We guard industrial sites and want an outdoor security robot that patrols on its own by day and night.
Our own workshop will build 40 a year and look after them.

1. It patrols on asphalt and firm gravel at 1.8 m/s or more, and runs for 4.5 h on a charge.
2. It recharges unattended within 2.5 h, in frost too, from our dock's 1000 W charger. We can build the dock's contacts to suit.
3. It carries 30 kg of first-aid and fire gear, under lock.
4. With that load it climbs a 15° ramp. An emergency stop there takes 1.5 m at most, and the robot then holds without power.
5. All wheels keep their grip when one stands 25 mm higher than the rest. Ground clearance is at least 100 mm.
6. It drives straight through a gate 800 mm wide, turns round in a 2.2 m lane without reversing, and stays below 1.6 m in every pose.
7. A zoom camera and a thermal camera look from 1.1 m or more, over car bonnets. They turn to every side, and from 20° up to 50° down.
8. It senses obstacles over at least 300° around itself, and lets our control room speak and listen.
9. It works in rain and dust from −5 to +35 °C.
10. Empty, it weighs no more than 200 kg, for our van's tail lift.
11. One technician can change a wheel, the battery or a computer on site with hand tools and a jack. A dead robot can be pushed or towed.
12. Parts and labour come to no more than €30,000 each at this volume.

# The design

### What the ramp, the gate and the lane ask
I plan for 157 kg, so 187 kg loaded. On 15° the weight pulls with 187 × 9.81 × sin 15° = 475 N, and rolling at 3 % adds 53 N. On 416 mm tyres that is 528 / 4 × 0.208 = 27 N m a wheel. A wheel carries 459 N on average; I take three times that, 1.4 kN, for edges and potholes.

### Turning in a 2.2 m lane
Skid steering needs no steering parts, but the tyres must slide sideways. At a friction of 0.8 that takes 0.8 × 1835 N × 0.254 m = 373 N m, or 67 N m a wheel, far more than the ramp. Steering only the front wheels, at 46° of inner lock, sweeps about 2.4 m. So both axles steer, in opposite directions. The inner wheels turn 46° and the outer ones 19°, the radius is about 0.5 m, and the robot turns round in about 1.85 m.

One geared actuator on each axle turns a triangular lever, and two tie rods turn the knuckles. A standing tyre resists with roughly 0.8 × 459 N × 0.05 m = 18 N m; through the linkage an axle needs about 31 N m at full lock, against the actuator's 70. Screw heads stop the lever 1° past its 45° of lock.

### A drive inside each wheel
Motors in the hull would need shaft joints that work at 46°. Instead, each wheel holds a frameless motor and a 50:1 planetary reducer, with a brake just inboard of them. The motor gives 1.25 × 50 × 0.85 = 53 N m at the wheel; two wheels alone would need 55 on the ramp, which lies within the 75 N m peak. At 93 rpm the robot does 2.0 m/s.

The brake closes without power. Its 1.5 N m becomes 1.5 × 50 / 0.85 = 88 N m at the wheel, below the reducer's peak of 100.

The wheel runs on two thin 80 × 100 mm bearings, with the tyre's middle between them. A side force of 370 N at the ground loads them with 370 × 208 / 28 = 2.7 kN, against a 15 kN rating. Their hub is steel: over 40 K an aluminium one would grow 0.044 mm more than the bearings, and the press fit is only 0.02 mm.

### Four wheels on the ground without springs
Four sprung corners would add arms, springs and dampers. At walking pace a rocking front axle is enough. It swings 3° each way, which is 578 × tan 3° = 30 mm across the track. Rubber buffers end the swing, with a steel stop behind them. The rear axle is bolted fast.

Each axle is two 10 mm S355 plates joined by webs. With 0.7 kN on each plate at the kingpin, the most stressed section sees about 136 MPa.

### Steel below, folded aluminium above
The hull carries axles, battery and mast. Its walls are 4 mm S235 with 8 mm bulkheads, laser cut, folded and welded. An aluminium hull would be lighter, but the 200 kg limit doesn't ask for it and the cost aim speaks against it.

A moulded shell would spread its moulds over 40 robots a year. I use flat facets of 2 mm 5052 sheet, some folded from one blank and the rest TIG welded edge to edge. This asks for plane faces, straight bends and reliefs at bend ends. Gutters, camera holders and boxes are sintered in PA12. Knuckles are milled, and hubs and rims turned.

Rain will get past the hinges of the two top covers, so a drained gutter lies under each. A foam seal runs round each opening, and a key lock holds each cover. The gear lies in two bays of 122 × 300 mm, with walls and strap slots; each cover's lock stands at the outer edge of its bay and takes some of that room.

### A mast that the lidar can see past
The lidar stands on the ridge under a pod, and the mast's two posts stand behind it. Set flat, 165 mm wide at 272 mm, they would hide 34° each and leave 292°. Turned edge-on, 16 mm thick, they hide about 5° each and leave 350°. A folded 6 mm channel ties their feet to both sides of the hull.

The lenses sit at 1.23 m. Tilting lifts the head's highest edge to about 1.38 m. A slip ring carries the leads through the pan axis. Worm gears of 50:1 hold the head without a brake. A 5 kg head, some 50 mm off the tilt axis, needs 2.5 N m against 8. Backlash of 0.06 mm at a radius of 25 mm is 0.14°, or 12 cm at 50 m.

### Energy, frost and downhill power
The battery holds 51.2 V × 30 Ah = 1536 Wh. At a mean of 340 W that is 4.5 h. Its cells refuse charge below 0 °C, so the dock first feeds a heating film in the pack.

Running down the ramp at full speed gives up to 475 N × 2.0 m/s = 950 W, which a full battery can't take. Two 3.9 ohm resistors on the steel floor of the rear tub burn 59² / 1.95 = 1.8 kW at their peak. They are rated for only 600 W together without a break. Up to 9° full speed gives no more than 287 N × 2.0 m/s = 574 W; down steeper slopes the navigation computer keeps to 1.2 m/s, which gives 475 × 1.2 = 570 W.

### Cables that survive steering
Wheel cables follow the lower arms, with a slack bend inboard of each kingpin, and unplug under the hull. Signal, steering and motor plugs differ, so none fits another's socket. The mast's leads rise inside the posts.

### Building and servicing it
Hull and axles come first, then the electronics, then the shell with its mast, lowered as one. Head, covers and battery follow. Each knuckle stays with the steering arm that it was reamed with.

A wheel comes off with four M8 screws; the hub stays shut and the tyre keeps its air. The computers sit on the hull's lid and are reached through the covers' openings. The battery leaves from below: the robot is jacked onto four stands, the hatch comes off, the jack takes the pack's 16 kg, and four buttons turn aside.

### Check against the brief
1. Speed: met, 2.0 m/s, but only 1.2 m/s down slopes of more than 9°, where the brake resistors set the limit. Running time: partly missed; 4.5 h by calculation, to be tested, but with no reserve for an ageing battery. The pack must grow; by how much is to be worked out from its cells' ageing, and it costs mass, room and charging time.
2. Charging: two contacts under the tail meet the dock's. 1536 Wh / 1000 W = 1.5 h; the 12 V electronics, which draw up to 12 V × 15.5 A = 186 W meanwhile, make it 1536 / 814 = 1.9 h, and up to half an hour of heating makes it 2.4 h. Losses and the 24 V circuits can use up the rest, so the computers must sleep at the dock, which isn't arranged yet. To be tested, with docking unattended, above all in frost. This also limits the larger pack of point 1: heating leaves 2 h, in which 1000 W put in 2.0 kWh at most, less what the electronics draw.
3. Payload: room missed. Up to its cover a bay holds about 0.122 × 0.300 × 0.146 m = 5.3 litres, less the lock; 15 kg a side would have to be 2.8 times as dense as water, which extinguishers and first-aid gear aren't. The bays must grow, and the shell with them: which gear, of what sizes, is to go in? Locks are provided; the floor is to be load tested.
4. Ramp: met, 27 of 53 N m a wheel on average, and 55 of the 75 peak if only two wheels pull. Stop: the 0.8 s braking ramp takes 0.8 m. If power fails, two brakes alone give 850 N and stop it in about 1.0 m on dry ground. To be tested, above all on gravel and for tipping. Holding: met, 850 N against 475.
5. Uneven ground: met, 30 mm. Clearance: met, about 118 mm under the hatch drains.
6. Gate: met driving straight, at 680 mm. At full lock an inner tyre reaches about 450 mm from the centreline, so the robot mustn't turn in the gate. Lane: met, 1.85 m. Height: met, 1.38 m.
7. Cameras: height met, 1.23 m level and 1.12 m tilted fully down. Movement met, all round, 30° up and 60° down. The view is partly missed: straight ahead, the robot's own nose hides what lies more than about 40° down. Is it enough for you that the robot backs away to see there? If not, the mast must grow by 0.64 m × tan 50° − 0.55 m = 0.21 m, reckoned from how far the tilted lens stands behind and above the nose's upper edge. That makes 1.59 m, barely under your 1.6 m, so height, tipping and the view past the pod must then be checked.
8. Sensing: partly missed. At the lidar's height of 0.79 m it covers about 350°, but low obstacles close beside and behind the robot are hidden by its own body; what it misses there is to be tested. A child there could be run over, so both sides and the tail need low proximity sensors that stop the drives; their number and reach are to be worked out, and they cost money and power. In the gate, (800 − 680) / 2 = 60 mm from the posts, in the lane and at the dock they would halt the robot for good, so there it must creep with their reach cut short. The model below has none of the changes that this list still asks for, and mustn't be released without these sensors. Loudspeaker and microphone are fitted; their range is to be tested.
9. Rain, dust and heat: to be tested. There are many sealant joints to get right.
10. Mass: met, 157 kg.
11. Service: met for a wheel; partly missed for the battery, which needs four stands as well as the jack. Can your van carry them? Both computers' screws lie under the shell's fixed middle and need an angled key, so their change is to be tested. A changed lidar must be recalibrated. A standby battery releases the brakes, and nose and tail have towing eyes; the effort of pushing is to be tested. On the ramp the slope pulls a released robot with up to 475 N, and a switch that stayed on could let it run away. So the brakes open only while a hand switch is pressed. It has a 3 m lead for whoever moves the robot, lies in the right bay and plugs into a socket behind it; while it is plugged in, the robot can't drive.
12. Cost: not costed; parts and labour must be added up against the €30,000 before release. The steel hull, the folded shell without moulds, one drive design for all four wheels and the springless axles serve it.

design.py (build123d, millimetres) builds the pieces and their assembly, and ends with product, the parts list, where each made piece names the folder of its shop programs. Its other words: bodies: what moves as one, the first standing still; joins: how the copies of a body hold; joints: a tree, each at 0 in the pose drawn; stops: copies that meet at the end of a range; loops: pins that close a linkage; couples: gears, screws, belts and cables; rolls: how it runs on the floor; cables: drawn only; order: each copy with the way it comes from, and how far; show: about six seconds of the product at work; along: threaded on before the wire is fixed; carries: the load of its use; yearly: how many are made in a year; spec: the ratings, loads, sizes and flows of such a product; drives: what moves each axis; tools: tool points with their payload; tolerances: datums, sizes and fits that matter, by piece. Part 1 of 6:

FILE: design.py
"""GR100 outdoor patrol robot: four driven and steered wheels, a faceted shell, a lidar under the mast's pod, a pan-tilt camera head."""
import math
from contextlib import contextmanager

from build123d import *

# The nose points to -y; +x is the robot's left. Faceted panels are sized on their inner faces.

X, Y, Z = Vector(1, 0, 0), Vector(0, 1, 0), Vector(0, 0, 1)
UP = (Align.CENTER, Align.CENTER, Align.MIN)
PITCH = {3: 0.5, 4: 0.7, 5: 0.8, 6: 1, 8: 1.25, 10: 1.5, 12: 1.75, 16: 1.5, 20: 1.5}  # 16 and 20 are gland threads
CLEAR = {3: 3.4, 4: 4.5, 5: 5.5, 6: 6.6, 8: 9, 10: 11}
CLINCH_HOLE = {5: 6.4, 6: 8.75}
PRESS, LIGHT_PRESS, SLIDE = 0.02, 0.01, 0.03  # on the diameter: interference of the turning rings in the hubs and of small ones and dowels, and play of a standing ring

# ---- Stance
AXLE_Y, WHEEL_R, KING_X = 254, 208, 246
ROCK = 3  # the front axle's swing, degrees
PAN_POSE = 27
PAN_Y, POD_TOP, TILT_Z = 294, 1038, 148

# ---- Wheel: z runs outward from the kingpin, y is up
TYRE_MID, TYRE_LUGS, LUG_H = 43, 18, 14
RIM_SEAT_R, RIM_LIP_R, RIM_IN, RIM_OUT, DISC_T = 101.5, 113, 5, 75, 6  # 8 inch rim
RIM_SCREW_R, HUB_SCREW_R, CAP_SCREW_R, VALVE_R, VALVE_TURN, VALVE_HOLE = 96, 65, 24, 80, 30, 22
CAP_Z, CAP_R, CAP_T, BOSS_R, BOSS_T = RIM_OUT + DISC_T, 80, 5, 50, 10

# ---- Wheel drive
KNUCKLE_R, KNUCKLE_FLAT, KNUCKLE_SIDE, KNUCKLE_HALF = 68, 62, 57.5, 12
BRAKE_Z, BRAKE_L, BRAKE_ROOM, BRAKE_SCREW_R = -4, 24, 64, 24
BLOCK, BLOCK_END, BLOCK_FLANGE_R, BLOCK_SCREW, BLOCK_COVER_T, BLOCK_STEP, BLOCK_PLUG = 76, -48, 43, 28, 4, 6, (12, -28)
PORTS, PORT_M, PORT_THREAD, GLAND_PITCH, LEAD_WAY = [(-20, -51), (20, -51)], (12, 16), 10, 1.5, (0.7, 0.88)  # signal and motor cable; the leads' way, as shares of the port's radius
STATOR_Z, STACK, WALL_Z, REDUCER_Z, REDUCER_SCREW_R = 11, 18, 37, 45, 24
REDUCER_SCREW_TURNS, REDUCER_DOWEL_TURNS = (45, 90, 135, 225, 270, 315), (0, 180)
ROTOR_BEARINGS, HUB_BEARINGS, HUB_SEAL_Z, HUB_SEAL_W = (-1, WALL_Z), (30, 58), 19.5, 8
WAVE_WASHER, WAVE_FITTED, WAVE_HIGH = (19.6, 23.6, 0.3), 1, 1.3  # its 35 N keep the rotor on the housing's shoulder, the way that the brake pulls
HUB_CLIP, SUPPORT_T, HUB_NIP = (76.5, 2.5, 8.6, 7.4, 3, 6, 9.3), 1, 0.03  # DIN 471, 80: groove, thickness, lug, back, plier holes, width of a lug, gap
HOUSING_FLANGE_Z, HOUSING_SCREW_R, HOUSING_SCREW_TURNS = 18, 50, (-55, 0, 55, 125, 180, 235)
HOUSING_PILOT, PILOT_RELIEF = 3, 0.3  # the spigot ends clear of its pilot's floor, so that the flange alone seats
WHEEL_RATIO, ENCODER_SCREW = 50, 11

# ---- Axle: y runs toward the robot's middle, z up from the wheels' centre
ARM_T, ARM_HALF_X, ARM_HALF_Y, ARM_END_R, WEB_T = 10, 60, 74, 17, 8
LINK_T, ARM_SCREW, ARM_DOWELS, THRUST_T, WASHER_T = 8, 20, [(7, 12), (-7, -12)], 1.5, 3
LOWER_ARM_Z, UPPER_ARM_Z = -KNUCKLE_FLAT - 1.5 - ARM_T, KNUCKLE_FLAT + LINK_T + 1  # the upper arm bears on its bush's flange, the lower one on a thrust washer
BALL_IN, BALL_BACK, LEVER_Y, LEVER_SPREAD, LEVER_REACH = 14, 66, -10, 26, 52  # 46 and 19 degrees at full lock: a radius of 495
LEVER_HUB_R, LEVER_END_R, LEVER_SCREW_R, LOCK, STOP_PAST = 28, 12, 18, 45, 1
TIE_L = math.hypot(KING_X - BALL_IN - LEVER_SPREAD, BALL_BACK - LEVER_Y - LEVER_REACH)
TIE_TUBE, TIE_M, ROD_END_L, ROD_END_W = 152, 8, 42, 12  # ISO 12240-4 rod ends; half a turn sets the toe by 0.5 degrees
ACTUATOR_R, ACTUATOR_H, ACTUATOR_SCREW_R, ACTUATOR_SOCKET = 42, 92, 48, (0, -38, 63)
ACTUATOR_PORT_Z = UPPER_ARM_Z + ARM_T + ACTUATOR_SOCKET[2]
STAND_X, STAND_PEG = 200, 16  # the lower arms rest on axle stands here, to change the battery
PIVOT_D, PIVOT_SCREW_R, BUFFER_X, BUFFER_Y, BUFFER_D, BUFFER_H = 20, 19, 72, 46, 40, 15

# ---- Hull, inner faces
HULL_T, HULL_LOW_X, HULL_HIGH_X, HULL_FLANGE_X, HULL_Y = 4, 85, 137, 186, 378
HULL_BOTTOM, HULL_KNEE, HULL_HIP, TUB_Z, HULL_TOP, ARCH_Z = 126, 302, 382, 400, 500, 316
BULKHEAD_T, BULKHEAD_GAP, PLUG_WINDOW = 8, ARM_HALF_Y + 2, (56, 44)  # two bush flanges, and 1 of end play
BRIDGE_Z, BRIDGE_T = 309, 12
BAY_Y = AXLE_Y - BULKHEAD_GAP
FLOOR_SCREWS, MAST_SCREWS = ([(s * 174, y) for s in (-1, 1) for y in row] for row in ((-345, -205, 0), (205, 345)))  # the rear four go through the mast plate
RIM_BOLTS = sorted(FLOOR_SCREWS + MAST_SCREWS)
LID_SCREWS = [(s * 153, y) for s in (-1, 1) for y in (-338, -140, 140)]
FOOT_T, FOOT_SCREW_X, NOSE_SCREW_Y, TAIL_SCREW_Y, TOW_EYE, TOW_EYE_D = 6, 60, -417, 392, (102, 360), 20
BATTERY, BATTERY_PLUG = (150, 295, 195), (52, 0)
GUIDE_Y, GUIDE_W, GUIDE_SCREWS_Z = 68, 14, (215, 235, 318, 335)
BUTTON_AT, BUTTON_W, BUTTON_REACH, BUTTON_NOTCH = (26, 158.5), 18, 24, 52  # the turn buttons under the battery
STRAP_W, STRAP_T, STRAP_SCREW_Y, PAD_Y, PAD_T, PAD_FITTED = 60, 3, 190, 122, 6, 4
HATCH_T, HATCH_SCREWS = 4, [(s * 81.5, y) for s in (-1, 1) for y in (-110, 0, 110)] + [(s * 68, e * 162) for s in (-1, 1) for e in (-1, 1)]
HATCH_DRAINS, DRAIN_D = [(0, -100), (0, 100)], 12
GASKET_T, GASKET_FITTED, GASKET_STOP_D = 3, 2, {3: 6, 4: 8, 5: 8, 6: 10}  # closed-cell foam, with a spacer ring round each screw
HULL_RIM, RIM_FLANGE_Y = HULL_TOP - GASKET_FITTED, 354
LID_T, LID_X, LID_Y, LID_PLAY, COAMING_W, COAMING_T = 4, 161, (-350, 162), 2, 5, 4
LUG_T, MOUNT_H, TRAY_T, TRAY_Y, TRAY_MOUNTS = 6, 15, 4, (-332, 156), [(s * 112, y) for s in (-1, 1) for y in (-318, 140)]
TRAY_Z = TUB_Z + LUG_T + MOUNT_H
PORT_Y, SPARE_PORT_X, POWER_PORT_X, SIGNAL_PORT_X, CONTACT_X, CONTACT_Y = 354, 30, 60, 88, 28, 358

# ---- Shell
SKIN, FLOOR_T, SEAL_T, SEAL_FREE = 2, 3, 3, 4.5
NOSE_TOP, NOSE_CREASE, CHIN_END, CHEEK_END = (127, -447, 583), (183, -469, 423), (165, -469, 355), (310, -324, 494)
SIDE_LOW, SIDE_HIGH, TAIL_TOP, TAIL_BAND_Z, WING_TIP = (317, 324, 477), (326, 355, 622), (172, 438, 589), 536, (165, 392, 452)
NOSE_FOOT, TAIL_FOOT = (145, -436, 134), (137, 410, 134)
STEP_FOOT, STEP_TOP, RISER_Y, RIDGE_Z, RIDGE_END = (0, -122, 674), (0, -69, 730), -66, 746, 70
COVER_FRONT, COVER_REAR, COVER_TOP, COVER_LIP = (325, -292, 572), (337, 366, 630), (102, -67, 747), 16
BARREL_D, COVER_BARREL_D, BARREL_L, HINGE_L, HINGE_PIN_D, COVER_OPEN = 11, 13, 28, 124, 6, 75
FRICTION_D, FRICTION_L, FRICTION_PROUD, PIN_FLAT, PIN_KNURL = 10, 65, 0.45, 2.5, 22  # the friction insert in each cover's barrel
HINGE_SHIM_T = 1  # one each side, chosen from 0.5, 1 and 1.5 to suit the gap as welded
KEY_LOCK_AT, KEY_LOCK_L, CAM_REACH, KEEPER_IN, KEEPER_W, KEEPER_T = (296, -45), 90, 35, 24, 72, 3  # locked from under the floor
KEEPER_SCREWS, KEEPER_ADJUST, KEEPER_RAMP = [(y, KEY_LOCK_L + 24) for y in (-22, 22)], 3, 2
LEDGE_W, LEDGE_BELOW_PIN, SEAL_IN, SEAL_W = 22, 10.5, 8.5, 5  # round each cover's opening
CATCHES, CATCH_SCREWS, MAGNET_D, MAGNET_IN = (-200, 0, 200), [(x, (SEAL_IN + SEAL_W + LEDGE_W) / 2) for x in (-11, 11)], 16, 32  # along the ledge's low edge, and inward from it
INSERT_NOTCH, CHIN_NOTCH = (93, 69, 550), (110, 84, 413)  # half-widths at the mouth and at the end, and the end's height
INSERT_RECESS = [(65, 556), (79, 575)]
NOSE_CAMERA_Z, LIGHT_Z, LIGHT_L, LIGHT_W = 386, 196, 212, 12
DOME_Y, DOME_R, DOME_H, DOME_SEAM, STUB_Y, STOP_Y, LIDAR_Y = -287, 56, 50, 24, -180, 258, 18
LIDAR_DOWELS = [(-44.45, 0), (44.45, 0)]  # the lidar's own locating holes, 3.5 inch apart
LIDAR_PIN, LIDAR_PIN_L = LIDAR_DOWELS[:1], 8  # one dowel clocks it on its screw, and is so short that it lifts off and slides out forward under the pod
NOSE_STUDS, TAIL_STUDS = [(s * 128, 398) for s in (-1, 1)], [(x, 552) for x in (-120, 0, 120)]

# ---- Mast and pod
POST_AT, POST_TURN, POST_L, POST_W, POST_CAP_T = (93, 274), 19, 165, 16, 12
POST_SCREWS, POST_WAYS, POST_SLOT, POST_SLOT_Z = (-68, -24, 24, 68), (-12, -4, 4, 12), (36, 70), 590  # the harness goes in by the slot with its plugs on
MAST_PLATE, MAST_PLATE_T, MAST_PLATE_BEND, SHELF_Z, SHELF_T = (368, 196, 40), 6, 9, 922, 3
POD_BROW, POD_WIDE_FRONT, POD_WIDE_REAR = (71, 222, POD_TOP), (131, 66, 942), (154, 382, 929)
POD_NOSE, POD_CHIN, POD_BOTTOM_END, POD_BACK_TOP, POD_BACK_FOOT = (76, -55, 866), (61, -55, 830), 88, 368, (386, 902)
RING_Y, RING_R, RING_IN_R, POD_LENS_D = 24, 50, 40, 17
FRAME_T, FRAME_W = 4, 15
FOOT, FOOT_H, FOOT_SCREW, NECK, NECK_H, NECK_TOP = 136, 10, 56, 114, 42, 47
FOOT_CHAMFER, NECK_CHAMFER, NECK_GROOVES, NECK_FLUTES = 2, 5, (-18, 18), (-26, -11, -5.5, 0, 5.5, 11, 26)

# ---- Positioner: z up from the pod's top
CASE_X, CASE_Y, CASE_Z, CASE_TOP, CASE_ROUND, SIDE_T, BASE_T, CASE_WALL = 69, 60, 48, 208, 38, 10, 10, 3
CASE_SCREWS, CASE_SILL, SILL_SCREWS = [(s * y, z) for s in (-1, 1) for y, z in ((53, 64), (47, 185))], 10, (-50, 50)
BASE_SCREWS, PAN_BEARINGS, PAN_SEAL_Z, PAN_WORM_Z = (-34, 34), (57, 77), 49.5, 97
WORM_RATIO, MODULE, WORM_R, BACKLASH = 50, 1, 9, 0.06
KEY_W, KEY_L, KEY_FLOOR, KEY_ROOF, KEY_Z = 6, 14, 9, 15.3, -4  # a DIN 6885 key drives each worm wheel; it is 6 wide because the shafts are hollow
PAN_CLIP = (23.9, 1.2, 4.4, 3, 2, 4, 4.2)  # DIN 471, 25
WORM_WHEEL_R = WORM_RATIO * MODULE / 2
WORM_OFFSET, CARRIER_H, CARRIER_FOOT, MOTOR_FACE = WORM_R + WORM_WHEEL_R, 22, 9, 30
CARRIER_SCREWS, CARRIER_DOWELS = [(-4, -15), (10, -15)], [(-14, -15), (20, -15)]  # the dowels set the centre distance
CARRIER_DOWEL_SEAT = 3.02  # the carrier slides onto them
TILT_RANGE, TILT_STOP_R = (-30, 60), 20
THRUST_X, THRUST_W, THRUST_WALL, THRUST_SHOULDER, RETAINER_T, RETAINER_SCREW = -28, 6, 14, 21, 2, 10.5  # the worm's 6901 bearing takes its thrust both ways
STEADY_X, STEADY_W, STEADY_SEAT, STEADY_WALL, MOTOR_WALL = 8.5, 4, 13.02, 8.5, 4.5  # its 695 bearing slides in the middle wall
COUPLING_X, COUPLING_D, COUPLING_HUB, COUPLING_DISC, TENON = 13.2, 12, 5.2, 3.8, (3, 1.6)  # an Oldham coupling keeps the mesh's side load off the motor
SPINDLE_Z, SPINDLE_SCREW_R, SLIP_SCREW_R = 27, 27.5, 19
YOKE_X, YOKE_T, YOKE_TOP, YOKE_PLATE_T, YOKE_SCREW_Y = 80, 10, 235, 6, 26
YOKE_FOOT, YOKE_SLIT, PINCH_X = (22, 17), 2, 14.5  # each arm is clamped on the tilt shaft
HEAD_SCREWS = [(s * 84, y) for s in (-1, 1) for y in (-44, 52)]  # driven from below, beside the yoke's arms
DRIVER_Z, DRIVER_SIZE, DRIVER_HOLES = 93, (70, 62), (31, 27)

# ---- Head, in the positioner's frame
HEAD_SKIN, FACE_Y, HEAD_BOTTOM, HEAD_TOP, HEAD_TAPER = 1.5, -107, 105, 285, 0.1
HEAD_LOW_X, HEAD_WIDE, HEAD_TOP_X, HEAD_BACK, HEAD_ROUND = 186, (218, 203), 131, (93, 122), 12
NOTCH_X, NOTCH_Z, BROW_Y, TUNNEL_Z = 92, 185, -72, YOKE_TOP + YOKE_PLATE_T
HOOD_GAP, HOOD_FRONT, HOOD_EDGE_Z = 3.5, -142, 199
HOOD_TAPE, HOOD_TAPE_X = (25, 150), 100
LENS_X, LENS_Z, LENS_D, HOLDER_STUD = 158, 194, 52, 34
BEZEL_JOINT, BEZEL_LAND, BEZEL_RIM = 2.5, (6, 4), 2  # the bezel's ends move 0.36 at 60 C, a seventh of this joint's width
HEAD_DRAIN_AT = (140, -80)
BEZEL_LOW, BEZEL_HIGH, FLOOD_LOW, FLOOD_HIGH, HEAD_CAMERA_Z = (108, 202), (148, 277), (81, 244), (103, 278), 218


# ======== Drawing aids

def through(a, b, c, out):
    """The plane through three points, facing the side of out."""
    n = (Vector(b) - Vector(a)).cross(Vector(c) - Vector(a)).normalized()
    return Plane(a, z_dir=n if n.dot(Vector(out)) > 0 else -n)


def across(a, b, out):
    """The plane that runs across the robot through two points."""
    return through(a, b, Vector(a) + X, out)


def level(z, way=1):
    return Plane((0, 0, z), x_dir=X, z_dir=Z * way)


def station(y, way=1):
    return Plane((0, y, 0), x_dir=X, z_dir=Y * way)


def beam(x, way=1):
    return Plane((x, 0, 0), x_dir=Y, z_dir=X * way)


def other(item):
    """A point or plane on the robot's other side."""
    if isinstance(item, Plane):
        return Plane(other(item.origin), z_dir=other(item.z_dir))
    v = Vector(item)
    return Vector(-v.X, v.Y, v.Z)


def meet(p, q, r):
    a, b, c = p.z_dir, q.z_dir, r.z_dir
    return (b.cross(c) * a.dot(p.origin) + c.cross(a) * b.dot(q.origin) + a.cross(b) * c.dot(r.origin)) / a.dot(b.cross(c))


def bounded(plane, *sides):
    """The corners where successive sides meet on a plane."""
    return [meet(plane, a, b) for a, b in zip(sides, sides[1:])]


def both(half):
    """A whole outline from its left half."""
    return [*half, *(other(p) for p in reversed(half))]


def on(plane, x=0, y=None, z=None):
    """The point of a plane at x and y, or at x and z."""
    return meet(plane, beam(x), station(y) if z is None else level(z))


def seat(plane, x=0, y=None, z=None, way=1):
    """A frame on a plane that runs across the robot: z outward (or inward), x across."""
    return Plane(on(plane, x, y, z), x_dir=X, z_dir=plane.z_dir * way)


def within(wall, plane, thick):
    """A wall moved in so far that a square-cut plate, standing thick on the plane, clears it."""
    return wall.offset(-max(0, thick * wall.z_dir.dot(plane.z_dir)))


def outline(points, radii=0):
    """A flat face through corners, each rounded by its radius."""
    points = [Vector(p) for p in points]
    radii = radii if isinstance(radii, (list, tuple)) else [radii] * len(points)
    turns = []
    for k, (p, r) in enumerate(zip(points, radii)):
        a, b = (points[k - 1] - p).normalized(), (points[(k + 1) % len(points)] - p).normalized()
        half = math.radians(a.get_angle(b)) / 2
        turns.append((p + a * (r / math.tan(half)), p + (a + b).normalized() * (r / math.sin(half) - r), p + b * (r / math.tan(half))) if r else (p,))
    edges = []
    for turn, after in zip(turns, turns[1:] + turns[:1]):
        edges += [Edge.make_three_point_arc(*turn)] * (len(turn) > 1) if len(turn) > 1 else []
        if (turn[-1] - after[0]).length > 1e-6:
            edges.append(Edge.make_line(turn[-1], after[0]))
    return Face(Wire(edges))


def slab(plane, points, thick, radii=0):
    return Solid.extrude(outline(points, radii), plane.z_dir * thick)


def rod(at, way, d, length):
    return Solid.make_cylinder(d / 2, length, Plane(Vector(at), z_dir=Vector(way)))


def ring(bore, outside, low, high):
    return rod((0, 0, low), Z, outside, high - low).cut(rod((0, 0, low), Z, bore, high - low))


def brick(x, y, z):
    """A box between two values on each axis."""
    return Solid.make_box(x[1] - x[0], y[1] - y[0], z[1] - z[0], Plane((x[0], y[0], z[0])))


def polar(r, count, start=0):
    turns = count if isinstance(count, tuple) else [start + k * 360 / count for k in range(count)]
    return [(r * math.cos(math.radians(a)), r * math.sin(math.radians(a))) for a in turns]


def grid(x, y):
    return [(sx * x, sy * y) for sx in (-1, 1) for sy in (-1, 1)]


def holes(plane, spots, d, depth=None, sink=0, pointed=False):
    """Holes from a plane inward: through if no depth is given; a blind one ends flat, or in the drill's point."""
    tools = []
    for x, y in spots:
        r, deep = d / 2, depth or 14
        mouth = [(sink / 2, 0), (r, r - sink / 2)] if sink else [(r, 0)]
        half = [(0, 0), *mouth, (r, -deep), (0, -deep - 0.3 * d * pointed)]
        tools.append(Solid.revolve(outline([(a, 0, b) for a, b in half]), 360, Axis.Z).moved(plane.location * Pos(x, y)))
    add(tools, mode=Mode.SUBTRACT)


def tapped(plane, spots, m, depth, pitch=None):
    """Blind tapped holes: the thread, and the tap drill's run-out and point below it."""
    pitch = pitch or PITCH[m]
    core, run = (m - pitch) / 2, depth + 2.5 * pitch
    half = [(0, 0), (m / 2, 0), (m / 2, -depth), (core, -depth), (core, -run), (0, -run - 0.36 * core)]
    add([Solid.revolve(outline([(a, 0, b) for a, b in half]), 360, Axis.Z).moved(plane.location * Pos(x, y)) for x, y in spots], mode=Mode.SUBTRACT)


def sunk(plane, spots, m, depth):
    """Clearance holes, countersunk for ISO 10642."""
    holes(plane, spots, CLEAR[m], depth, sink=round(2.24 * m, 2))


def pierce(plane, points, d, reach=6):
    """Round holes through a sheet, square to its plane."""
    add([rod(Vector(p) - plane.z_dir * reach / 2, plane.z_dir, d, reach * 1.5) for p in points], mode=Mode.SUBTRACT)


def window(plane, points, radii, reach=6):
    add(slab(plane, [Vector(p) - plane.z_dir * reach / 2 for p in points], reach * 1.5, radii), mode=Mode.SUBTRACT)


def oblong(frame, length, width, r=None):
    """The corners and radius of a rectangle or slot that is centred on a frame."""
    return [frame.from_local_coords((x * length / 2, y * width / 2, 0)) for x, y in ((-1, -1), (1, -1), (1, 1), (-1, 1))], r or width / 2


def section(profile):
    """The half section of a turned piece: (radius, z) corners, a third number chamfers that corner."""
    points = []
    for k, (r, z, *edge) in enumerate(profile):
        p = Vector(r, 0, z)
        near = [Vector(q[0], 0, q[1]) for q in (profile[k - 1], profile[(k + 1) % len(profile)])]
        points += [p + (q - p).normalized() * edge[0] for q in near] if edge else [p]
    return outline(points)


def fold(thick, radius, *facets):
    """A folded sheet. Each facet is (plane, corners[, corner radii]) and grows outward by thick; one that shares an edge with an earlier one is bent from it."""
    faces, bends = [outline(*f[1:]) for f in facets], []

    def edges(points):
        points = [Vector(p) for p in points]
        return list(zip(points, points[1:] + points[:1]))

    def inward(k, start, way):
        plane, points = facets[k][:2]
        area = sum((a.cross(b).dot(plane.z_dir) for a, b in edges(points)))
        return plane.z_dir.cross(way) * math.copysign(1, area)

    def span(k, start, way, into, depth, middle):
        cuts = sorted(((a + (b - a) * ((depth - u) / (v - u)) - start).dot(way) for a, b in edges(facets[k][1]) for u, v in [((a - start).dot(into), (b - start).dot(into))] if (u < depth) != (v < depth)))
        return next(pair for pair in zip(cuts[::2], cuts[1::2]) if pair[0] < middle < pair[1])

    for child in range(1, len(facets)):
        parent, (a, b), (c, d) = next((k, mine, theirs) for k in range(child) for mine in edges(facets[child][1]) for theirs in edges(facets[k][1])
                                      if all((p - theirs[0]).cross((theirs[1] - theirs[0]).normalized()).length < 1e-4 for p in mine)
                                      and 0 < ((mine[0] + mine[1]) / 2 - theirs[0]).dot(theirs[1] - theirs[0]) < (theirs[1] - theirs[0]).length ** 2)
        way, normal = (b - a).normalized(), facets[parent][0].z_dir
        into = {child: inward(child, a, way), parent: inward(parent, c, (d - c).normalized())}
        angle = normal.get_angle(facets[child][0].z_dir)
        convex = into[child].dot(normal) < 0
        back = (radius if convex else radius + thick) * math.tan(math.radians(angle) / 2)
        spans = [span(k, a, way, into[k], back, (b - a).length / 2) for k in into]
        low, high = max(s[0] for s in spans), min(s[1] for s in spans)
        for k, ends in ((child, (0, (b - a).length)), (parent, sorted((p - a).dot(way) for p in (c, d)))):
            patch = lambda s0, s1, deep: outline([a + way * s + into[k] * w for s, w in ((s0, -0.01), (s1, -0.01), (s1, deep), (s0, deep))])
            goes_on = [ends[0] < min(low, 0) - 2 * thick, ends[1] > max(high, (b - a).length) + 2 * thick]
            cuts = [patch(low if goes_on[0] else ends[0] - 4 * back, high if goes_on[1] else ends[1] + 4 * back, back)]
            cuts += [patch(s, s + thick, back + thick) for s, needed in zip((low - thick, high), goes_on) if needed]  # bend reliefs
            faces[k] = max(faces[k].cut(*cuts).faces(), key=lambda f: f.area)
        edge = a + into[parent] * back
        axis = Axis(edge + normal * (-radius if convex else radius + thick), normal.cross(into[parent]) * (-1 if convex else 1))
        bends.append(Solid.revolve(outline([edge + way * s + normal * w for s, w in ((low, 0), (high, 0), (high, thick), (low, thick))]), angle, axis))
    flats = [Solid.extrude(face, f[0].z_dir * thick) for face, f in zip(faces, facets)]
    return flats[0].fuse(*flats[1:], *bends, tol=1e-5).clean()


def flange(parent, a, b, plane, width, toward, taper=(0, 0), r=3):
    """A flange on the edge a to b, lying in plane and reaching width toward that side; its far edge is shorter by taper."""
    way = (b - a).normalized()
    out = plane.z_dir.cross(way)
    out *= math.copysign(width, out.dot(Vector(toward)))
    return plane, [a, b, b + out - way * taper[1], a + out + way * taper[0]], [0, 0, r, r]


def inset(a, b, first, last):
    """The edge a to b, shortened at both ends."""
    way = (b - a).normalized()
    return a + way * first, b - way * last


# ======== Shell

NOSE = across(NOSE_TOP, NOSE_CREASE, -Y)
CHIN = station(NOSE_CREASE[1], -1)
CHEEK = through(NOSE_TOP, NOSE_CREASE, CHEEK_END, X)
SIDE = through(CHEEK_END, SIDE_LOW, SIDE_HIGH, X)
CORNER = through(TAIL_TOP, SIDE_HIGH, SIDE_LOW, Y)
TAIL = across(TAIL_TOP, TAIL_FOOT, Y)
FRONT_DECK = across(NOSE_TOP, STEP_FOOT, Z)
STEP = across(STEP_FOOT, STEP_TOP, Z)
RISER, RIDGE = station(RISER_Y, -1), level(RIDGE_Z)
REAR_DECK = across((0, RIDGE_END, RIDGE_Z), TAIL_TOP, Z)
COVER = through(COVER_FRONT, COVER_REAR, COVER_TOP, Z)
UNDER = COVER.offset(-SEAL_T - SKIN)
TONGUE = CHIN.offset(-SKIN)
NOSE_PLATE = across((0, TONGUE.origin.Y, CHIN_END[2] - 4), NOSE_FOOT, -Y)
TAIL_PLATE = TAIL.offset(-SKIN)
BAND_END = meet(TAIL, CORNER, level(TAIL_BAND_Z))
FLOOR = level(HULL_TOP)
HINGE_WAY = Z.cross(COVER.z_dir).normalized()
HINGE = Plane(Vector(COVER_TOP) - COVER.z_dir * COVER_BARREL_D / 2 + HINGE_WAY * 7, x_dir=Z, z_dir=HINGE_WAY)
HINGE_WALL = Plane(HINGE.origin, z_dir=HINGE_WAY.cross(Z)).offset(-BARREL_D / 2 - SKIN)
POSTS = [Pos(s * POST_AT[0], POST_AT[1]) * Rot(0, 0, 90 - s * POST_TURN + 90 * (1 - s)) for s in (1, -1)]  # edge-on to the lidar
POST_FOOT = HULL_TOP + FLOOR_T + MAST_PLATE_T
SPEAKER_AT, SWITCH_AT, RELEASE_AT, FLOOR_PORTS, LIDAR_PORT_Y = (-283, 208), (245, 145), (-228, 135), [(-12, -425), (0, 400), (12, -425)], 96
SPEAKER_STUDS, SWITCH_STUDS, RELEASE_STUDS = ([(0, -y), (0, y)] for y in (36, 42, 32))
HOSE_PORTS, FLOOR_DRAINS, GROMMET_HOLE = [(-197, 215), (197, 215)], grid(205, 300), 12
INLETS, OUTLETS, INLET, OUTLET, VENT_SCREW, VENT_T = [(-80, -416), (80, -416)], [(-74, 403), (74, 403)], (60, 60), (72, 28), 44, 9  # in the floor, behind the nose and tail plates
VENT_SCREWS = [(x + s * VENT_SCREW, y) for x, y in INLETS + OUTLETS for s in (-1, 1)]
BAY_AT, BAY = (184, -65), (122, 300, 60)  # the payload's two bays


def post_slot(plane, place, play):
    """Where a post passes a sloping sheet."""
    lean = -SKIN * plane.z_dir.Y
    corners = [(place * Pos(x * (POST_L / 2 + play), y * (POST_W / 2 + play))).position for x, y in ((-1, -1), (1, -1), (1, 1), (-1, 1))]
    middle = place.position.Y
    return [on(plane, p.X, p.Y + (lean if (p.Y - middle) * lean > 0 else 0)) for p in corners]


def make_nose_facet():
    mouth, end, z = INSERT_NOTCH
    chin_mouth, chin_end, chin_z = CHIN_NOTCH
    with BuildPart() as facet:
        add(fold(SKIN, 3, (NOSE, both([on(NOSE, end, z=z), on(NOSE, mouth, z=NOSE_TOP[2]), NOSE_TOP, NOSE_CREASE]), [6, 0, 0, 0, 0, 0, 0, 6]),
                 (CHIN, both([NOSE_CREASE, CHIN_END, on(CHIN, chin_mouth, z=CHIN_END[2]), on(CHIN, chin_end, z=chin_z)]), [0, 3, 8, 8, 8, 8, 3, 0])))
    return facet.part


SIDE_TOP = bounded(SIDE, CHEEK, UNDER, REAR_DECK)


def make_left_side():
    back = meet(SIDE, CORNER, REAR_DECK)
    with BuildPart() as side:
        add(fold(SKIN, 3, (SIDE, [CHEEK_END, *SIDE_TOP, back, SIDE_LOW]),
                 (CHEEK, [NOSE_CREASE, NOSE_TOP, meet(CHEEK, FRONT_DECK, UNDER), SIDE_TOP[0], CHEEK_END]),
                 (CORNER, [SIDE_LOW, back, TAIL_TOP, BAND_END])))
    return side.part


def make_right_side():
    with BuildPart() as side:
        add(make_left_side().mirror(Plane.YZ))
    return side.part


LEDGE = Plane(SIDE_TOP[0], x_dir=SIDE_TOP[1] - SIDE_TOP[0], z_dir=UNDER.z_dir)
LEDGE_TOP = Plane(HINGE.origin, z_dir=COVER.z_dir.cross(HINGE_WAY)).offset(-LEDGE_BELOW_PIN)


def opening(inward, *more):
    """The corners of a cover's opening in the ledge's frame, so far in from its edges."""
    walls = [w.offset(-inward * w.z_dir.cross(UNDER.z_dir).length) for w in (LEDGE_TOP, *more, STEP, FRONT_DECK, CHEEK, SIDE, REAR_DECK)]
    return [tuple(LEDGE.to_local_coords(p))[:2] for p in bounded(UNDER, walls[-1], *walls)]


def ledge_frame(side, low, thick):
    """The right side takes the same flat pieces, turned over."""
    if side > 0:
        return LEDGE.offset(low)
    return Plane(other(LEDGE.offset(low + thick).origin), x_dir=other(LEDGE.x_dir), z_dir=-other(LEDGE.z_dir))


def make_seal_ledge():
    """Rain that gets past a cover's edge runs down it, outside the seal."""
    with BuildPart() as ledge:
        add(slab(Plane.XY, opening(0, RISER.offset(SKIN)), SKIN, [0, 0, 0, 0, 0, 10, 0]))
        window(Plane.XY, opening(LEDGE_W), 10)
        pierce(Plane.XY, [LEDGE.to_local_coords(catch_frame(1, along).from_local_coords(spot)) for along in CATCHES for spot in CATCH_SCREWS], CLEAR[3])
    return ledge.part


def make_cover_seal():
    """One unbroken loop of soft closed-cell foam: 15 kPa at its squeeze of a third, half of what the magnets hold."""
    with BuildPart() as seal:
        add(slab(Plane.XY, opening(SEAL_IN), SEAL_FREE, 12))
        window(Plane.XY, opening(SEAL_IN + SEAL_W), [12 + way * SEAL_W for way in (-1, -1, 1, -1, -1, -1)])
    return seal.part


def catch_frame(side, along):
    """Under the ledge, at its low edge: y inboard, z down."""
    left = (SIDE_TOP[0] + SIDE_TOP[1]) / 2 + LEDGE.x_dir * along, LEDGE.y_dir, -LEDGE.z_dir
    at, inboard, down = (v if side > 0 else other(v) for v in left)
    return Plane(at, x_dir=inboard.cross(down), z_dir=down)


def make_strike_plate():
    with BuildPart() as plate:
        with BuildSketch():
            with Locations((0, 6)):
                RectangleRounded(36, MAGNET_IN + 4, 4, align=(Align.CENTER, Align.MIN))
        extrude(amount=SKIN)
        holes(level(SKIN), CATCH_SCREWS, 3)
    return plate.part


def lock_frame(side):
    """Under the floor, on a cover's lock: x inboard, z up."""
    at, inboard = (v if side > 0 else other(v) for v in (Vector(*KEY_LOCK_AT, HULL_TOP), Z.cross(HINGE_WAY)))
    return Plane(at, x_dir=inboard, z_dir=Z)


def make_lock_keeper():
    """It hangs from the cover, and carries the lock's catch."""
    frame = lock_frame(1)
    roof = Plane(frame.to_local_coords(COVER.origin), z_dir=frame.to_local_coords(frame.origin + COVER.z_dir)).offset(-KEEPER_T)
    leg, ends = beam(KEEPER_IN + 2 * KEEPER_T, -1), (station(-KEEPER_W / 2), station(KEEPER_W / 2))
    a, b = (meet(leg, roof, end) for end in ends)
    foot = [meet(leg, level(KEY_LOCK_L + 14), end) for end in ends]
    with BuildPart() as keeper:
        add(fold(KEEPER_T, KEEPER_T, (leg, [a, *foot, b], [0, 3, 3, 0]), flange(leg, a, b, roof, 22, X)))
        holes(beam(KEEPER_IN + 2 * KEEPER_T), KEEPER_SCREWS, CLINCH_HOLE[5])
    return keeper.part


def make_lock_catch():
    """Its slots set it 3 up or down on the finished cover; the cam swings in over a ramp, with 4 to spare above it."""
    sill, half = KEY_LOCK_L, KEEPER_W / 2 - 5
    with BuildPart() as catch:
        with BuildSketch():
            with Locations((0, sill - 7)):
                RectangleRounded(KEEPER_W, 42, 3, align=(Align.CENTER, Align.MIN))
            with Locations(*KEEPER_SCREWS):
                SlotCenterToCenter(2 * KEEPER_ADJUST, CLEAR[5], rotation=90, mode=Mode.SUBTRACT)
        extrude(amount=KEEPER_T)
        window(Plane.XY, both([(10, sill), (half, sill - KEEPER_RAMP), (half, sill + 7.2)]), [0, 1, 1, 1, 1, 0])
    return catch.part


def make_bay_wall():
    """It keeps the payload off the switches and computers; a strap goes through its slots."""
    wide, long, high = BAY
    wall = lambda a, b: [(*a, 0), (*b, 0), (*b, high), (*a, high)]
    with BuildPart() as bay:
        add(fold(FLOOR_T, FLOOR_T, (beam(0, -1), wall((0, -long / 2), (0, long / 2))), *((station(s * long / 2, s), wall((0, s * long / 2), (wide, s * long / 2)), [0, 0, 10, 0]) for s in (-1, 1))))
        for s in (-1, 1):
            end = Plane((wide / 2, s * long / 2, high - 14), x_dir=X, z_dir=Y * s)
            window(end, *oblong(end, 30, 6))
    return bay.part


GUTTER_AT, GUTTER_HALF, GUTTER_X, GUTTER_WALL, GUTTER_DEEP, GUTTER_WEIR, GUTTER_FOOT, SPOUT_L, BEDDING = 76, 89, (-19, 16), 5, 22, 9, (10, 46), 12, 0.3
GUTTER = Plane(HINGE.origin + HINGE_WAY * GUTTER_AT, x_dir=HINGE_WAY.cross(Z), z_dir=Z)  # x outboard from the pin, z up from it
SPOUT = GUTTER.from_local_coords((1.5, 0, -GUTTER_DEEP - SPOUT_L))


def make_left_gutter():
    """Catches what runs through a cover's hinge. Its walls are bedded in sealant under deck and ledge, so it can spill only outward, over its front."""
    (inboard, outboard), (foot_w, foot_half), ridge = GUTTER_X, GUTTER_FOOT, RIDGE_Z - HINGE.origin.Z
    block = lambda x, y, z: brick(x, y, z).moved(GUTTER.location)

    def behind(solid, *walls):
        for wall in walls:
            solid = solid.split(wall.offset(-BEDDING), Keep.BOTTOM)
        return solid

    long, riser_end, bend = (-GUTTER_HALF - 10, GUTTER_HALF), BEDDING - BARREL_D / 2 - SKIN, across((0, RISER_Y, RIDGE_Z - 2), (0, RISER_Y + 2, RIDGE_Z), Z)
    with BuildPart() as gutter:
        add(behind(block(GUTTER_X, long, (-GUTTER_DEEP, ridge)), RISER, bend, REAR_DECK, UNDER))
        add(behind(block((riser_end, outboard), (long[0], 0), (-GUTTER_DEEP, -GUTTER_WEIR)), RISER.offset(SKIN), UNDER))  # beside the deck's riser
        add(block((inboard - foot_w, inboard), (-foot_half, foot_half), (ridge - GUTTER_WALL, ridge)))
        add([rod(SPOUT, Z, 7.5, SPOUT_L), Solid.make_cone(4.5, 3.5, 5, Plane(SPOUT + Z * 5, z_dir=-Z))])  # barbed for a 7 x 10 hose
        inside = (inboard + GUTTER_WALL, outboard - GUTTER_WALL), (long[0], GUTTER_HALF - GUTTER_WALL)
        add([behind(block(*inside, (GUTTER_WALL - GUTTER_DEEP, ridge)), RISER.offset(-GUTTER_WALL)), block(*inside, (-GUTTER_WEIR, ridge)), rod(SPOUT, Z, 4.5, SPOUT_L + GUTTER_WALL)], mode=Mode.SUBTRACT)
    return gutter.part


def make_right_gutter():
    with BuildPart() as gutter:
        add(make_left_gutter().mirror(Plane.YZ))
    return gutter.part


def make_rear_band():
    with BuildPart() as band:
        add(slab(TAIL, both([Vector(TAIL_TOP), BAND_END]), SKIN))
    return band.part


WING = through(BAND_END, SIDE_LOW, WING_TIP, -Z)


def make_left_wing():
    with BuildPart() as wing:
        add(slab(WING, [inset(BAND_END, Vector(SIDE_LOW), 3, 0)[0], SIDE_LOW, WING_TIP], SKIN, 1.5))
    return wing.part


def make_right_wing():
    with BuildPart() as wing:
        add(make_left_wing().mirror(Plane.YZ))
    return wing.part


def round_lid(by, z=0):
    return both([(LID_X + by, LID_Y[0] - by, z), (LID_X + by, LID_Y[1] + by, z)])


def make_coaming():
    """Keeps spray that reaches the shell's floor out of the hull."""
    with BuildPart() as coaming:
        add(slab(Plane.XY, round_lid(LID_PLAY + COAMING_W), COAMING_T, 8 + COAMING_W))
        window(Plane.XY, round_lid(LID_PLAY), 8)
    return coaming.part


def lock_barrel(play, low, high):
    return rod((0, 0, low), Z, 20 + play, high - low) & brick((-11, 11), (-8.5 - play / 2, 8.5 + play / 2), (low, high))


def make_shell_floor():
    walls = [within(w, FLOOR, FLOOR_T) for w in (NOSE, CHEEK, SIDE)]
    rear = within(WING, FLOOR, FLOOR_T).offset(-1)
    with BuildPart() as floor:
        add(slab(FLOOR, both(bounded(FLOOR, *walls, CORNER.offset(-2), rear, station(408), beam(146), TAIL_PLATE.offset(-3))), FLOOR_T))
        window(FLOOR, round_lid(LID_PLAY, HULL_TOP), 8)
        top = level(HULL_TOP + FLOOR_T)
        holes(top, FLOOR_SCREWS, CLINCH_HOLE[6])
        holes(top, MAST_SCREWS, 7.5)
        holes(top, FLOOR_PORTS, GROMMET_HOLE)
        holes(top, HOSE_PORTS, 16)
        holes(top, VENT_SCREWS, CLINCH_HOLE[5])
        for spots, (length, width) in ((INLETS, INLET), (OUTLETS, OUTLET)):
            for spot in spots:
                window(FLOOR, *oblong(Plane((*spot, HULL_TOP)), length + 1, width + 1, 4))
        for s in (-1, 1):  # the lock's two flats
            add(lock_barrel(0.2, -1, 5).moved(lock_frame(s).location), mode=Mode.SUBTRACT)
        holes(Plane(Pos(*SPEAKER_AT, top.origin.Z)), [(0, 0), *polar(10, 6), *polar(20, 12)], 6)
        holes(top, FLOOR_DRAINS, DRAIN_D)
        mast_holes(top)
    return floor.part


def mast_holes(top):
    for place in POSTS:
        frame = Plane(place * Pos(0, 0, top.origin.Z))
        holes(frame, [(x, 0) for x in POST_SCREWS], CLEAR[6])


def make_mast_plate():
    """A channel from one side of the steel hull to the other, bolted through to both: the mast's 81 N m a g rock it by 1.3 mrad, with 11 MPa at its welds."""
    (wide, long, high), top = MAST_PLATE, level(POST_FOOT, -1)
    edges = [[Vector(x * wide / 2, POST_AT[1] + s * (long / 2 - MAST_PLATE_T), POST_FOOT) for x in (-s, s)] for s in (-1, 1)]
    with BuildPart() as plate:
        add(fold(MAST_PLATE_T, MAST_PLATE_BEND, (top, [*edges[0], *edges[1]]),
                 *(flange(top, a, b, station(a.Y, s), high - MAST_PLATE_T, Z, r=6) for s, (a, b) in zip((-1, 1), edges))))
        window(top, *oblong(Plane((0, POST_AT[1], POST_FOOT)), 80, 110, 20), reach=8)
        holes(level(POST_FOOT), MAST_SCREWS, CLINCH_HOLE[6])
        mast_holes(level(POST_FOOT))
    return plate.part


def make_front_deck():
    mouth, end, z = INSERT_NOTCH
    fold_line = meet(FRONT_DECK, STEP, UNDER)
    with BuildPart() as deck:
        add(fold(SKIN, 3, (FRONT_DECK, both([Vector(NOSE_TOP), meet(CHEEK, FRONT_DECK, UNDER), fold_line])),
                 (STEP, both([fold_line, meet(STEP, UNDER, RISER.offset(SKIN))])),
                 (NOSE, both([on(NOSE, mouth - 1, z=NOSE_TOP[2]), on(NOSE, end - 0.4, z=z + 0.8)]), [0, 6, 6, 0])))
        pierce(FRONT_DECK, [on(FRONT_DECK, 0, DOME_Y), on(FRONT_DECK, 0, STUB_Y)], 16.5)
        window(NOSE, both([on(NOSE, x, z=z) for x, z in INSERT_RECESS]), 2)
    return deck.part


def make_nose_recess():
    plane = NOSE.offset(-SKIN)
    (low_x, low_z), (high_x, high_z) = INSERT_RECESS
    with BuildPart() as plate:
        add(slab(plane, both([on(plane, low_x + 1.5, z=low_z - 3), on(plane, high_x + 6, z=high_z + 3)]), SKIN, 2))
    return plate.part


def make_rear_deck():
    front, rear = bounded(RIDGE, RISER, HINGE_WALL, REAR_DECK)
    lugs = []
    for ends in ((4, BARREL_L - 1), (HINGE_L - BARREL_L + 1, HINGE_L - 2)):
        a, b = (meet(RIDGE, HINGE_WALL, HINGE.offset(s)) for s in ends)
        lugs += [flange(RIDGE, a, b, HINGE_WALL, 15, -Z), flange(RIDGE, other(a), other(b), other(HINGE_WALL), 15, -Z)]
    slope = [rear, meet(REAR_DECK, UNDER, station(RIDGE_END + 8)), *bounded(REAR_DECK, UNDER, SIDE, CORNER, TAIL)]
    with BuildPart() as deck:
        add(fold(SKIN, 2, (RIDGE, both([front, rear])), (REAR_DECK, both(slope)), flange(RIDGE, front, other(front), RISER, 18, -Z), *lugs))
        for place in POSTS:
            window(REAR_DECK, post_slot(REAR_DECK, place, 1), 1)
        pierce(REAR_DECK, [on(REAR_DECK, 0, STOP_Y)], 22.3)  # 22 mm control station hole
        pierce(REAR_DECK, [on(REAR_DECK, 0, LIDAR_PORT_Y)], 16)
        pierce(RIDGE, [(0, LIDAR_Y, RIDGE_Z)], 6.8)
        pierce(RIDGE, [(x, LIDAR_Y + y, RIDGE_Z) for x, y in LIDAR_PIN], 4.1)
    return deck.part


def make_left_cover():
    over_deck, over_step, top = FRONT_DECK.offset(SKIN + 2), STEP.offset(SKIN + 2), level(COVER_TOP[2])
    crown, knee, toe = bounded(COVER, top, over_step, over_deck, CHEEK.offset(4))
    front, rear = Vector(COVER_FRONT), Vector(COVER_REAR)
    lip = through(front, rear, front - Z, X)
    with BuildPart() as cover:
        add(fold(SKIN, 2, (COVER, [crown, knee, toe, front, rear, meet(COVER, top, station(RIDGE_END + 7))]),
                 flange(COVER, front, rear, lip, COVER_LIP, -Z, (2, 2)),
                 flange(COVER, *inset(knee, toe, 12, 0), over_deck, 27, -X, (36, 22)),
                 flange(COVER, *inset(crown, knee, 30, 8), over_step, 13, -X, (6, 14))))
    return cover.part


def make_right_cover():
    with BuildPart() as cover:
        add(make_left_cover().mirror(Plane.YZ))
    return cover.part


def barrel_profile(d, length, bore):
    return [(bore / 2, 0), (d / 2, 0, 0.5), (d / 2, length, 0.5), (bore / 2, length)]


DECK_BARREL = barrel_profile(BARREL_D, BARREL_L, HINGE_PIN_D)
COVER_BARREL = barrel_profile(COVER_BARREL_D, FRICTION_L, FRICTION_D)


def make_deck_barrel():
    """Welded on with a pilot bore; each pair is then drilled and reamed in line."""
    with BuildPart() as barrel:
        revolve(section(DECK_BARREL), Axis.Z)
    return barrel.part


def make_cover_barrel():
    """Welded on with a pilot bore, and then drilled and reamed for the friction insert."""
    with BuildPart() as barrel:
        revolve(section(COVER_BARREL), Axis.Z)
    return barrel.part


NOSE_FLANK = through(NOSE_FOOT, (CHIN_END[0] - 1, 0, CHIN_END[2]), Vector(NOSE_FOOT) + Y, X)
TAIL_FLANK = through(TAIL_FOOT, (BAND_END.X - 4, 0, TAIL_BAND_Z), Vector(TAIL_FOOT) + Y, X)
SOLE = level(NOSE_FOOT[2], -1)
LIGHT_STUD = LIGHT_L / 2 + 12

def two_sides(facet):
    return facet, (other(facet[0]), [other(p) for p in facet[1]], *facet[2:])


def make_nose_plate():
    low, high = bounded(NOSE_PLATE, SOLE, NOSE_FLANK, TONGUE)
    a, b = inset(low, high, 7, 0)
    flank = [a, b, *(meet(NOSE_FLANK, station(y), level(z)) for y, z in ((-460, 358), (-460, 440), (-420, 488), (-380, 488), (-380, 400), (-402, 340), (-402, a.Z)))]
    with BuildPart() as plate:
        add(fold(SKIN, 3, (NOSE_PLATE, both([low, high])),
                 flange(NOSE_PLATE, high - X * 12, other(high - X * 12), TONGUE, 72, Z),
                 flange(NOSE_PLATE, low - X * 8, other(low - X * 8), SOLE, 32, Y),
                 *two_sides((NOSE_FLANK, flank, [0, 0, 0, 3, 3, 3, 20, 20, 3]))))
        window(NOSE_PLATE, *oblong(seat(NOSE_PLATE, z=LIGHT_Z), LIGHT_L, LIGHT_W))
        window(TONGUE, both([on(TONGUE, 43, z=NOSE_CAMERA_Z - 17), on(TONGUE, 62, z=NOSE_CAMERA_Z + 16)]), 4)
        pierce(TONGUE, [on(TONGUE, x, z=z) for x, z in NOSE_STUDS], 6.5)
        pierce(SOLE, [on(SOLE, s * FOOT_SCREW_X, NOSE_SCREW_Y) for s in (-1, 1)], CLINCH_HOLE[5])
    return plate.part


def make_tail_plate():
    low, high = bounded(TAIL_PLATE, SOLE, TAIL_FLANK, level(TAIL_BAND_Z + 32))
    a, b = inset(low, high, 7, 42)
    with BuildPart() as plate:
        add(fold(SKIN, 3, (TAIL_PLATE, both([low, high]), [0, 4, 4, 0]),
                 flange(TAIL_PLATE, low - X * 8, other(low - X * 8), SOLE, 28, -Y),
                 *two_sides(flange(TAIL_PLATE, a, b, TAIL_FLANK, 27, -Y, (0, 40)))))
        window(TAIL_PLATE, *oblong(seat(TAIL_PLATE, z=LIGHT_Z), LIGHT_L, LIGHT_W))
        for x, z in TAIL_STUDS:  # slots that slide up over the studs
            window(TAIL_PLATE, *oblong(seat(TAIL_PLATE, x, z=z + 20), 6.5, 47, 3.25))
        pierce(SOLE, [on(SOLE, s * FOOT_SCREW_X, TAIL_SCREW_Y) for s in (-1, 1)], CLINCH_HOLE[5])
    return plate.part


SILL_X, SILL_Y, SILL_H = (136, 146, 180), (398, 421), (6, 39)


def make_tail_sill():
    """Bedded in sealant, it shuts the gaps that floor, wings and band leave round the tail plate."""
    (inner, flank, outer), (front, lip), (low, high), foot = SILL_X, SILL_Y, SILL_H, HULL_TOP + FLOOR_T

    def block(x, y, tall, *walls):
        solid = brick(x, (y, TAIL_TOP[1]), (foot, foot + tall))
        for wall in walls:
            solid = solid.split(wall.offset(-BEDDING), Keep.BOTTOM)
        return solid

    with BuildPart() as sill:
        add(block((flank, outer), front, high, WING, CORNER, TAIL))
        add(brick((flank, BAND_END.X - 1), (front + 10, TAIL_TOP[1]), (foot, TAIL_BAND_Z - 6)), mode=Mode.SUBTRACT)  # the plate's flank slides up here
        add(slab(TAIL_PLATE.offset(-BEDDING), [on(TAIL_PLATE.offset(-BEDDING), x, z=z) for x, z in ((0, foot), (BAND_END.X - 3, foot), (BAND_END.X - 3, TAIL_TOP[2]), (0, TAIL_TOP[2]))], 2 * SKIN), mode=Mode.SUBTRACT)
        add([block((inner, flank), front, high, TAIL_PLATE), block((0, inner), lip, low, TAIL_PLATE)])
        mirror(about=Plane.YZ)
    return sill.part


# ======== Mast and pod

POST_LOW = POST_FOOT + POST_CAP_T


def make_post_channel():
    x, y = POST_L / 2 - SKIN, POST_W / 2 - SKIN
    leg = lambda s: (beam(s * x, s), [(s * x, -y, POST_LOW), (s * x, y, POST_LOW), (s * x, y, SHELF_Z), (s * x, -y, SHELF_Z)])
    with BuildPart() as channel:
        add(fold(SKIN, 2, (station(-y, -1), [(-x, -y, POST_LOW), (x, -y, POST_LOW), (x, -y, SHELF_Z), (-x, -y, SHELF_Z)]), leg(1), leg(-1)))
    return channel.part


def make_post_plate():
    with BuildPart() as plate:
        add(brick((-POST_L / 2, POST_L / 2), (POST_W / 2 - SKIN, POST_W / 2), (POST_LOW, SHELF_Z)))
        slot = Plane((0, POST_W / 2 - SKIN, POST_SLOT_Z), x_dir=X, z_dir=Y)
        window(slot, *oblong(slot, *POST_SLOT, 8))  # under the deck
    return plate.part


def make_post_cap():
    with BuildPart() as cap:
        with BuildSketch():
            RectangleRounded(POST_L, POST_W, 2)
        extrude(amount=POST_CAP_T)
        holes(level(POST_CAP_T), [(x, 0) for x in POST_SCREWS], 6)
    return cap.part


POD_ROOF, POD_SNOUT, POD_BELLY = level(POD_TOP), station(POD_NOSE[1], -1), level(POD_CHIN[2], -1)
POD_FRONT = across(POD_BROW, POD_NOSE, Z)
POD_UPPER = through(on(POD_FRONT, POD_WIDE_FRONT[0], POD_WIDE_FRONT[1]), POD_BROW, POD_WIDE_REAR, X)
POD_LOWER = through(on(POD_FRONT, POD_WIDE_FRONT[0], POD_WIDE_FRONT[1]), POD_CHIN, POD_WIDE_REAR, X)
POD_RAMP = across((0, POD_BOTTOM_END, POD_CHIN[2]), (0, *POD_BACK_FOOT), -Z)
POD_BACK = across((0, POD_BACK_TOP, POD_TOP), (0, *POD_BACK_FOOT), Y)
POD_WALLS = (POD_ROOF, POD_UPPER, POD_LOWER, POD_RAMP)
POD_BACK_SCREWS = [(s * x, z) for s in (-1, 1) for x, z in ((60, 1026), (141, 926), (60, 911))]
RING_SEAT = seat(POD_FRONT, 0, RING_Y, way=-1)
MICROPHONE_Y = 130


def make_pod_top():
    brow, wide, nose, chin = bounded(POD_FRONT, POD_ROOF, POD_UPPER, POD_LOWER, POD_SNOUT) + [meet(POD_SNOUT, POD_LOWER, POD_BELLY)]
    with BuildPart() as top:
        add(fold(SKIN, 3, (POD_FRONT, both([brow, wide, nose])), (POD_ROOF, both([brow, meet(POD_ROOF, POD_UPPER, POD_BACK)])), (POD_SNOUT, both([nose, chin]))))
        pierce(POD_FRONT, [RING_SEAT.origin], 2 * RING_R + 0.4)
        pierce(POD_ROOF, [(0, PAN_Y, POD_TOP)], 60)
        pierce(POD_ROOF, [(x, PAN_Y + y, POD_TOP) for x, y in grid(FOOT_SCREW, FOOT_SCREW)], 7)
    return top.part


def make_pod_left():
    with BuildPart() as side:
        add(fold(SKIN, 3, (POD_LOWER, bounded(POD_LOWER, POD_UPPER, POD_FRONT, POD_SNOUT, POD_BELLY, POD_RAMP, POD_BACK, POD_UPPER)),
                 (POD_UPPER, bounded(POD_UPPER, POD_LOWER, POD_FRONT, POD_ROOF, POD_BACK, POD_LOWER))))
    return side.part


def make_pod_right():
    with BuildPart() as side:
        add(make_pod_left().mirror(Plane.YZ))
    return side.part


def make_pod_bottom():
    chin, knee, heel = bounded(POD_LOWER, POD_SNOUT, POD_BELLY, POD_RAMP, POD_BACK)
    with BuildPart() as bottom:
        add(fold(SKIN, 3, (POD_RAMP, both([knee, heel])), (POD_BELLY, both([chin, knee]))))
        for place in POSTS:
            window(POD_RAMP, post_slot(POD_RAMP, place, 0.4), 0.5)
        pierce(POD_RAMP, [on(POD_RAMP, 0, MICROPHONE_Y)], 5)
    return bottom.part


def make_pod_shelf():
    plane = level(SHELF_Z)
    with BuildPart() as shelf:
        add(slab(plane, both(bounded(plane, station(165), within(POD_LOWER, plane, SHELF_T), station(366))), SHELF_T, 2))
        for place in POSTS:
            window(plane, *oblong(Plane(place * Pos(0, 0, SHELF_Z)), 60, POST_W - 2 * SKIN))
        window(plane, *oblong(Plane((0, 275, SHELF_Z)), 80, 130, 20))
    return shelf.part


DOUBLER_T = 8


def make_pod_doubler():
    with BuildPart() as doubler:
        with BuildSketch():
            RectangleRounded(2 * FOOT_SCREW + 18, 2 * FOOT_SCREW + 18, 8)
            Circle(30, mode=Mode.SUBTRACT)
        extrude(amount=DOUBLER_T)
        holes(level(DOUBLER_T), grid(FOOT_SCREW, FOOT_SCREW), 6)
    return doubler.part


def pod_rim(plane, shrink=0):
    walls = [within(w, POD_BACK, -FRAME_T).offset(-shrink) for w in POD_WALLS]
    return both([p + plane.z_dir * (plane.origin - POD_BACK.origin).dot(plane.z_dir) for p in bounded(POD_BACK, *walls)])


def pod_frame(plane, thick, hole):
    add(slab(plane, pod_rim(plane), thick, 4))
    top, _, low = pod_rim(plane, FRAME_W + 4)[:3]
    window(plane, both([top, meet(plane, POD_UPPER.offset(-FRAME_W - 4), level(low.Z))]), 6, 10)
    pierce(plane, [on(POD_BACK, x, z=z) for x, z in POD_BACK_SCREWS], hole, 12)


def make_pod_frame():
    with BuildPart() as frame:
        pod_frame(POD_BACK.offset(-FRAME_T), FRAME_T, 4)
    return frame.part


def make_pod_gasket():
    with BuildPart() as gasket:
        pod_frame(POD_BACK.offset(GASKET_FITTED - GASKET_T), GASKET_T, GASKET_STOP_D[4] + 0.2)
    return gasket.part


REAR_CAMERA = seat(POD_BACK.offset(GASKET_FITTED + SKIN), z=968)
REAR_CAMERA_SCREWS = [(-40, 0), (40, 0)]


def make_pod_back():
    plane = POD_BACK.offset(GASKET_FITTED)
    with BuildPart() as back:
        add(slab(plane, pod_rim(plane, -SKIN), SKIN, 5))
        pierce(plane, [on(POD_BACK, x, z=z) for x, z in POD_BACK_SCREWS], CLEAR[4], 12)
        holes(REAR_CAMERA, REAR_CAMERA_SCREWS, CLEAR[4])
        holes(REAR_CAMERA, [(0, 0)], 16)
    return back.part


# ======== Head

def tapered(x, z):
    return Vector(x + 100 * HEAD_TAPER, FACE_Y + 100, z)


FACE, HEAD_FLOOR, HEAD_ROOF = station(FACE_Y, -1), level(HEAD_BOTTOM, -1), level(HEAD_TOP)
HEAD_LOWER = through((HEAD_LOW_X, FACE_Y, HEAD_BOTTOM), (HEAD_WIDE[0], FACE_Y, HEAD_WIDE[1]), tapered(*HEAD_WIDE), X)
HEAD_UPPER = through((HEAD_TOP_X, FACE_Y, HEAD_TOP), (HEAD_WIDE[0], FACE_Y, HEAD_WIDE[1]), tapered(*HEAD_WIDE), X)
HEAD_REAR = across((0, HEAD_BACK[0], HEAD_BOTTOM), (0, HEAD_BACK[1], HEAD_TOP), Y)
NOTCH_WALL, TUNNEL_ROOF = beam(NOTCH_X), level(TUNNEL_Z)
BEZEL_ROUND, BEZEL_DEEP = 14, HEAD_SKIN + BEZEL_LAND[1]
BEZEL_SCREWS = [(s * 72, z) for s in (-1, 1) for z in (209, 231)]
HEAD_BACK_SCREWS = [(s * x, z) for s in (-1, 1) for x, z in ((103, 115), (194, 115), (226, 202), (140, 276), (50, 276), (103, 225))]


BEZEL_SIDE = through(on(FACE, BEZEL_LOW[0], z=BEZEL_LOW[1]), on(FACE, BEZEL_HIGH[0], z=BEZEL_HIGH[1]), (BEZEL_LOW[0], 0, BEZEL_LOW[1]), X)


def bezel_edge(beyond, below_roof=0):
    """On the face: the left corners of the bezel's outline, so far outside its sill and side, and so far inside the roof."""
    return bounded(FACE, level(BEZEL_LOW[1] - beyond), BEZEL_SIDE.offset(beyond), HEAD_UPPER.offset(-below_roof), HEAD_ROOF.offset(-below_roof))


def make_head_face():
    foot, low, wide = bounded(FACE, NOTCH_WALL, HEAD_FLOOR, HEAD_LOWER, HEAD_UPPER)
    sill, horn, _ = bezel_edge(BEZEL_JOINT)
    radii = [14, 0, HEAD_ROUND + 0.2, 0, 1, BEZEL_ROUND + BEZEL_JOINT]
    with BuildPart() as face:
        add(slab(FACE, both([on(FACE, NOTCH_X, z=NOTCH_Z), foot, low, wide, horn, sill]), HEAD_SKIN, radii + radii[::-1]))
        pierce(FACE, [on(FACE, s * LENS_X, z=LENS_Z) for s in (-1, 1)], LENS_D)
    return face.part
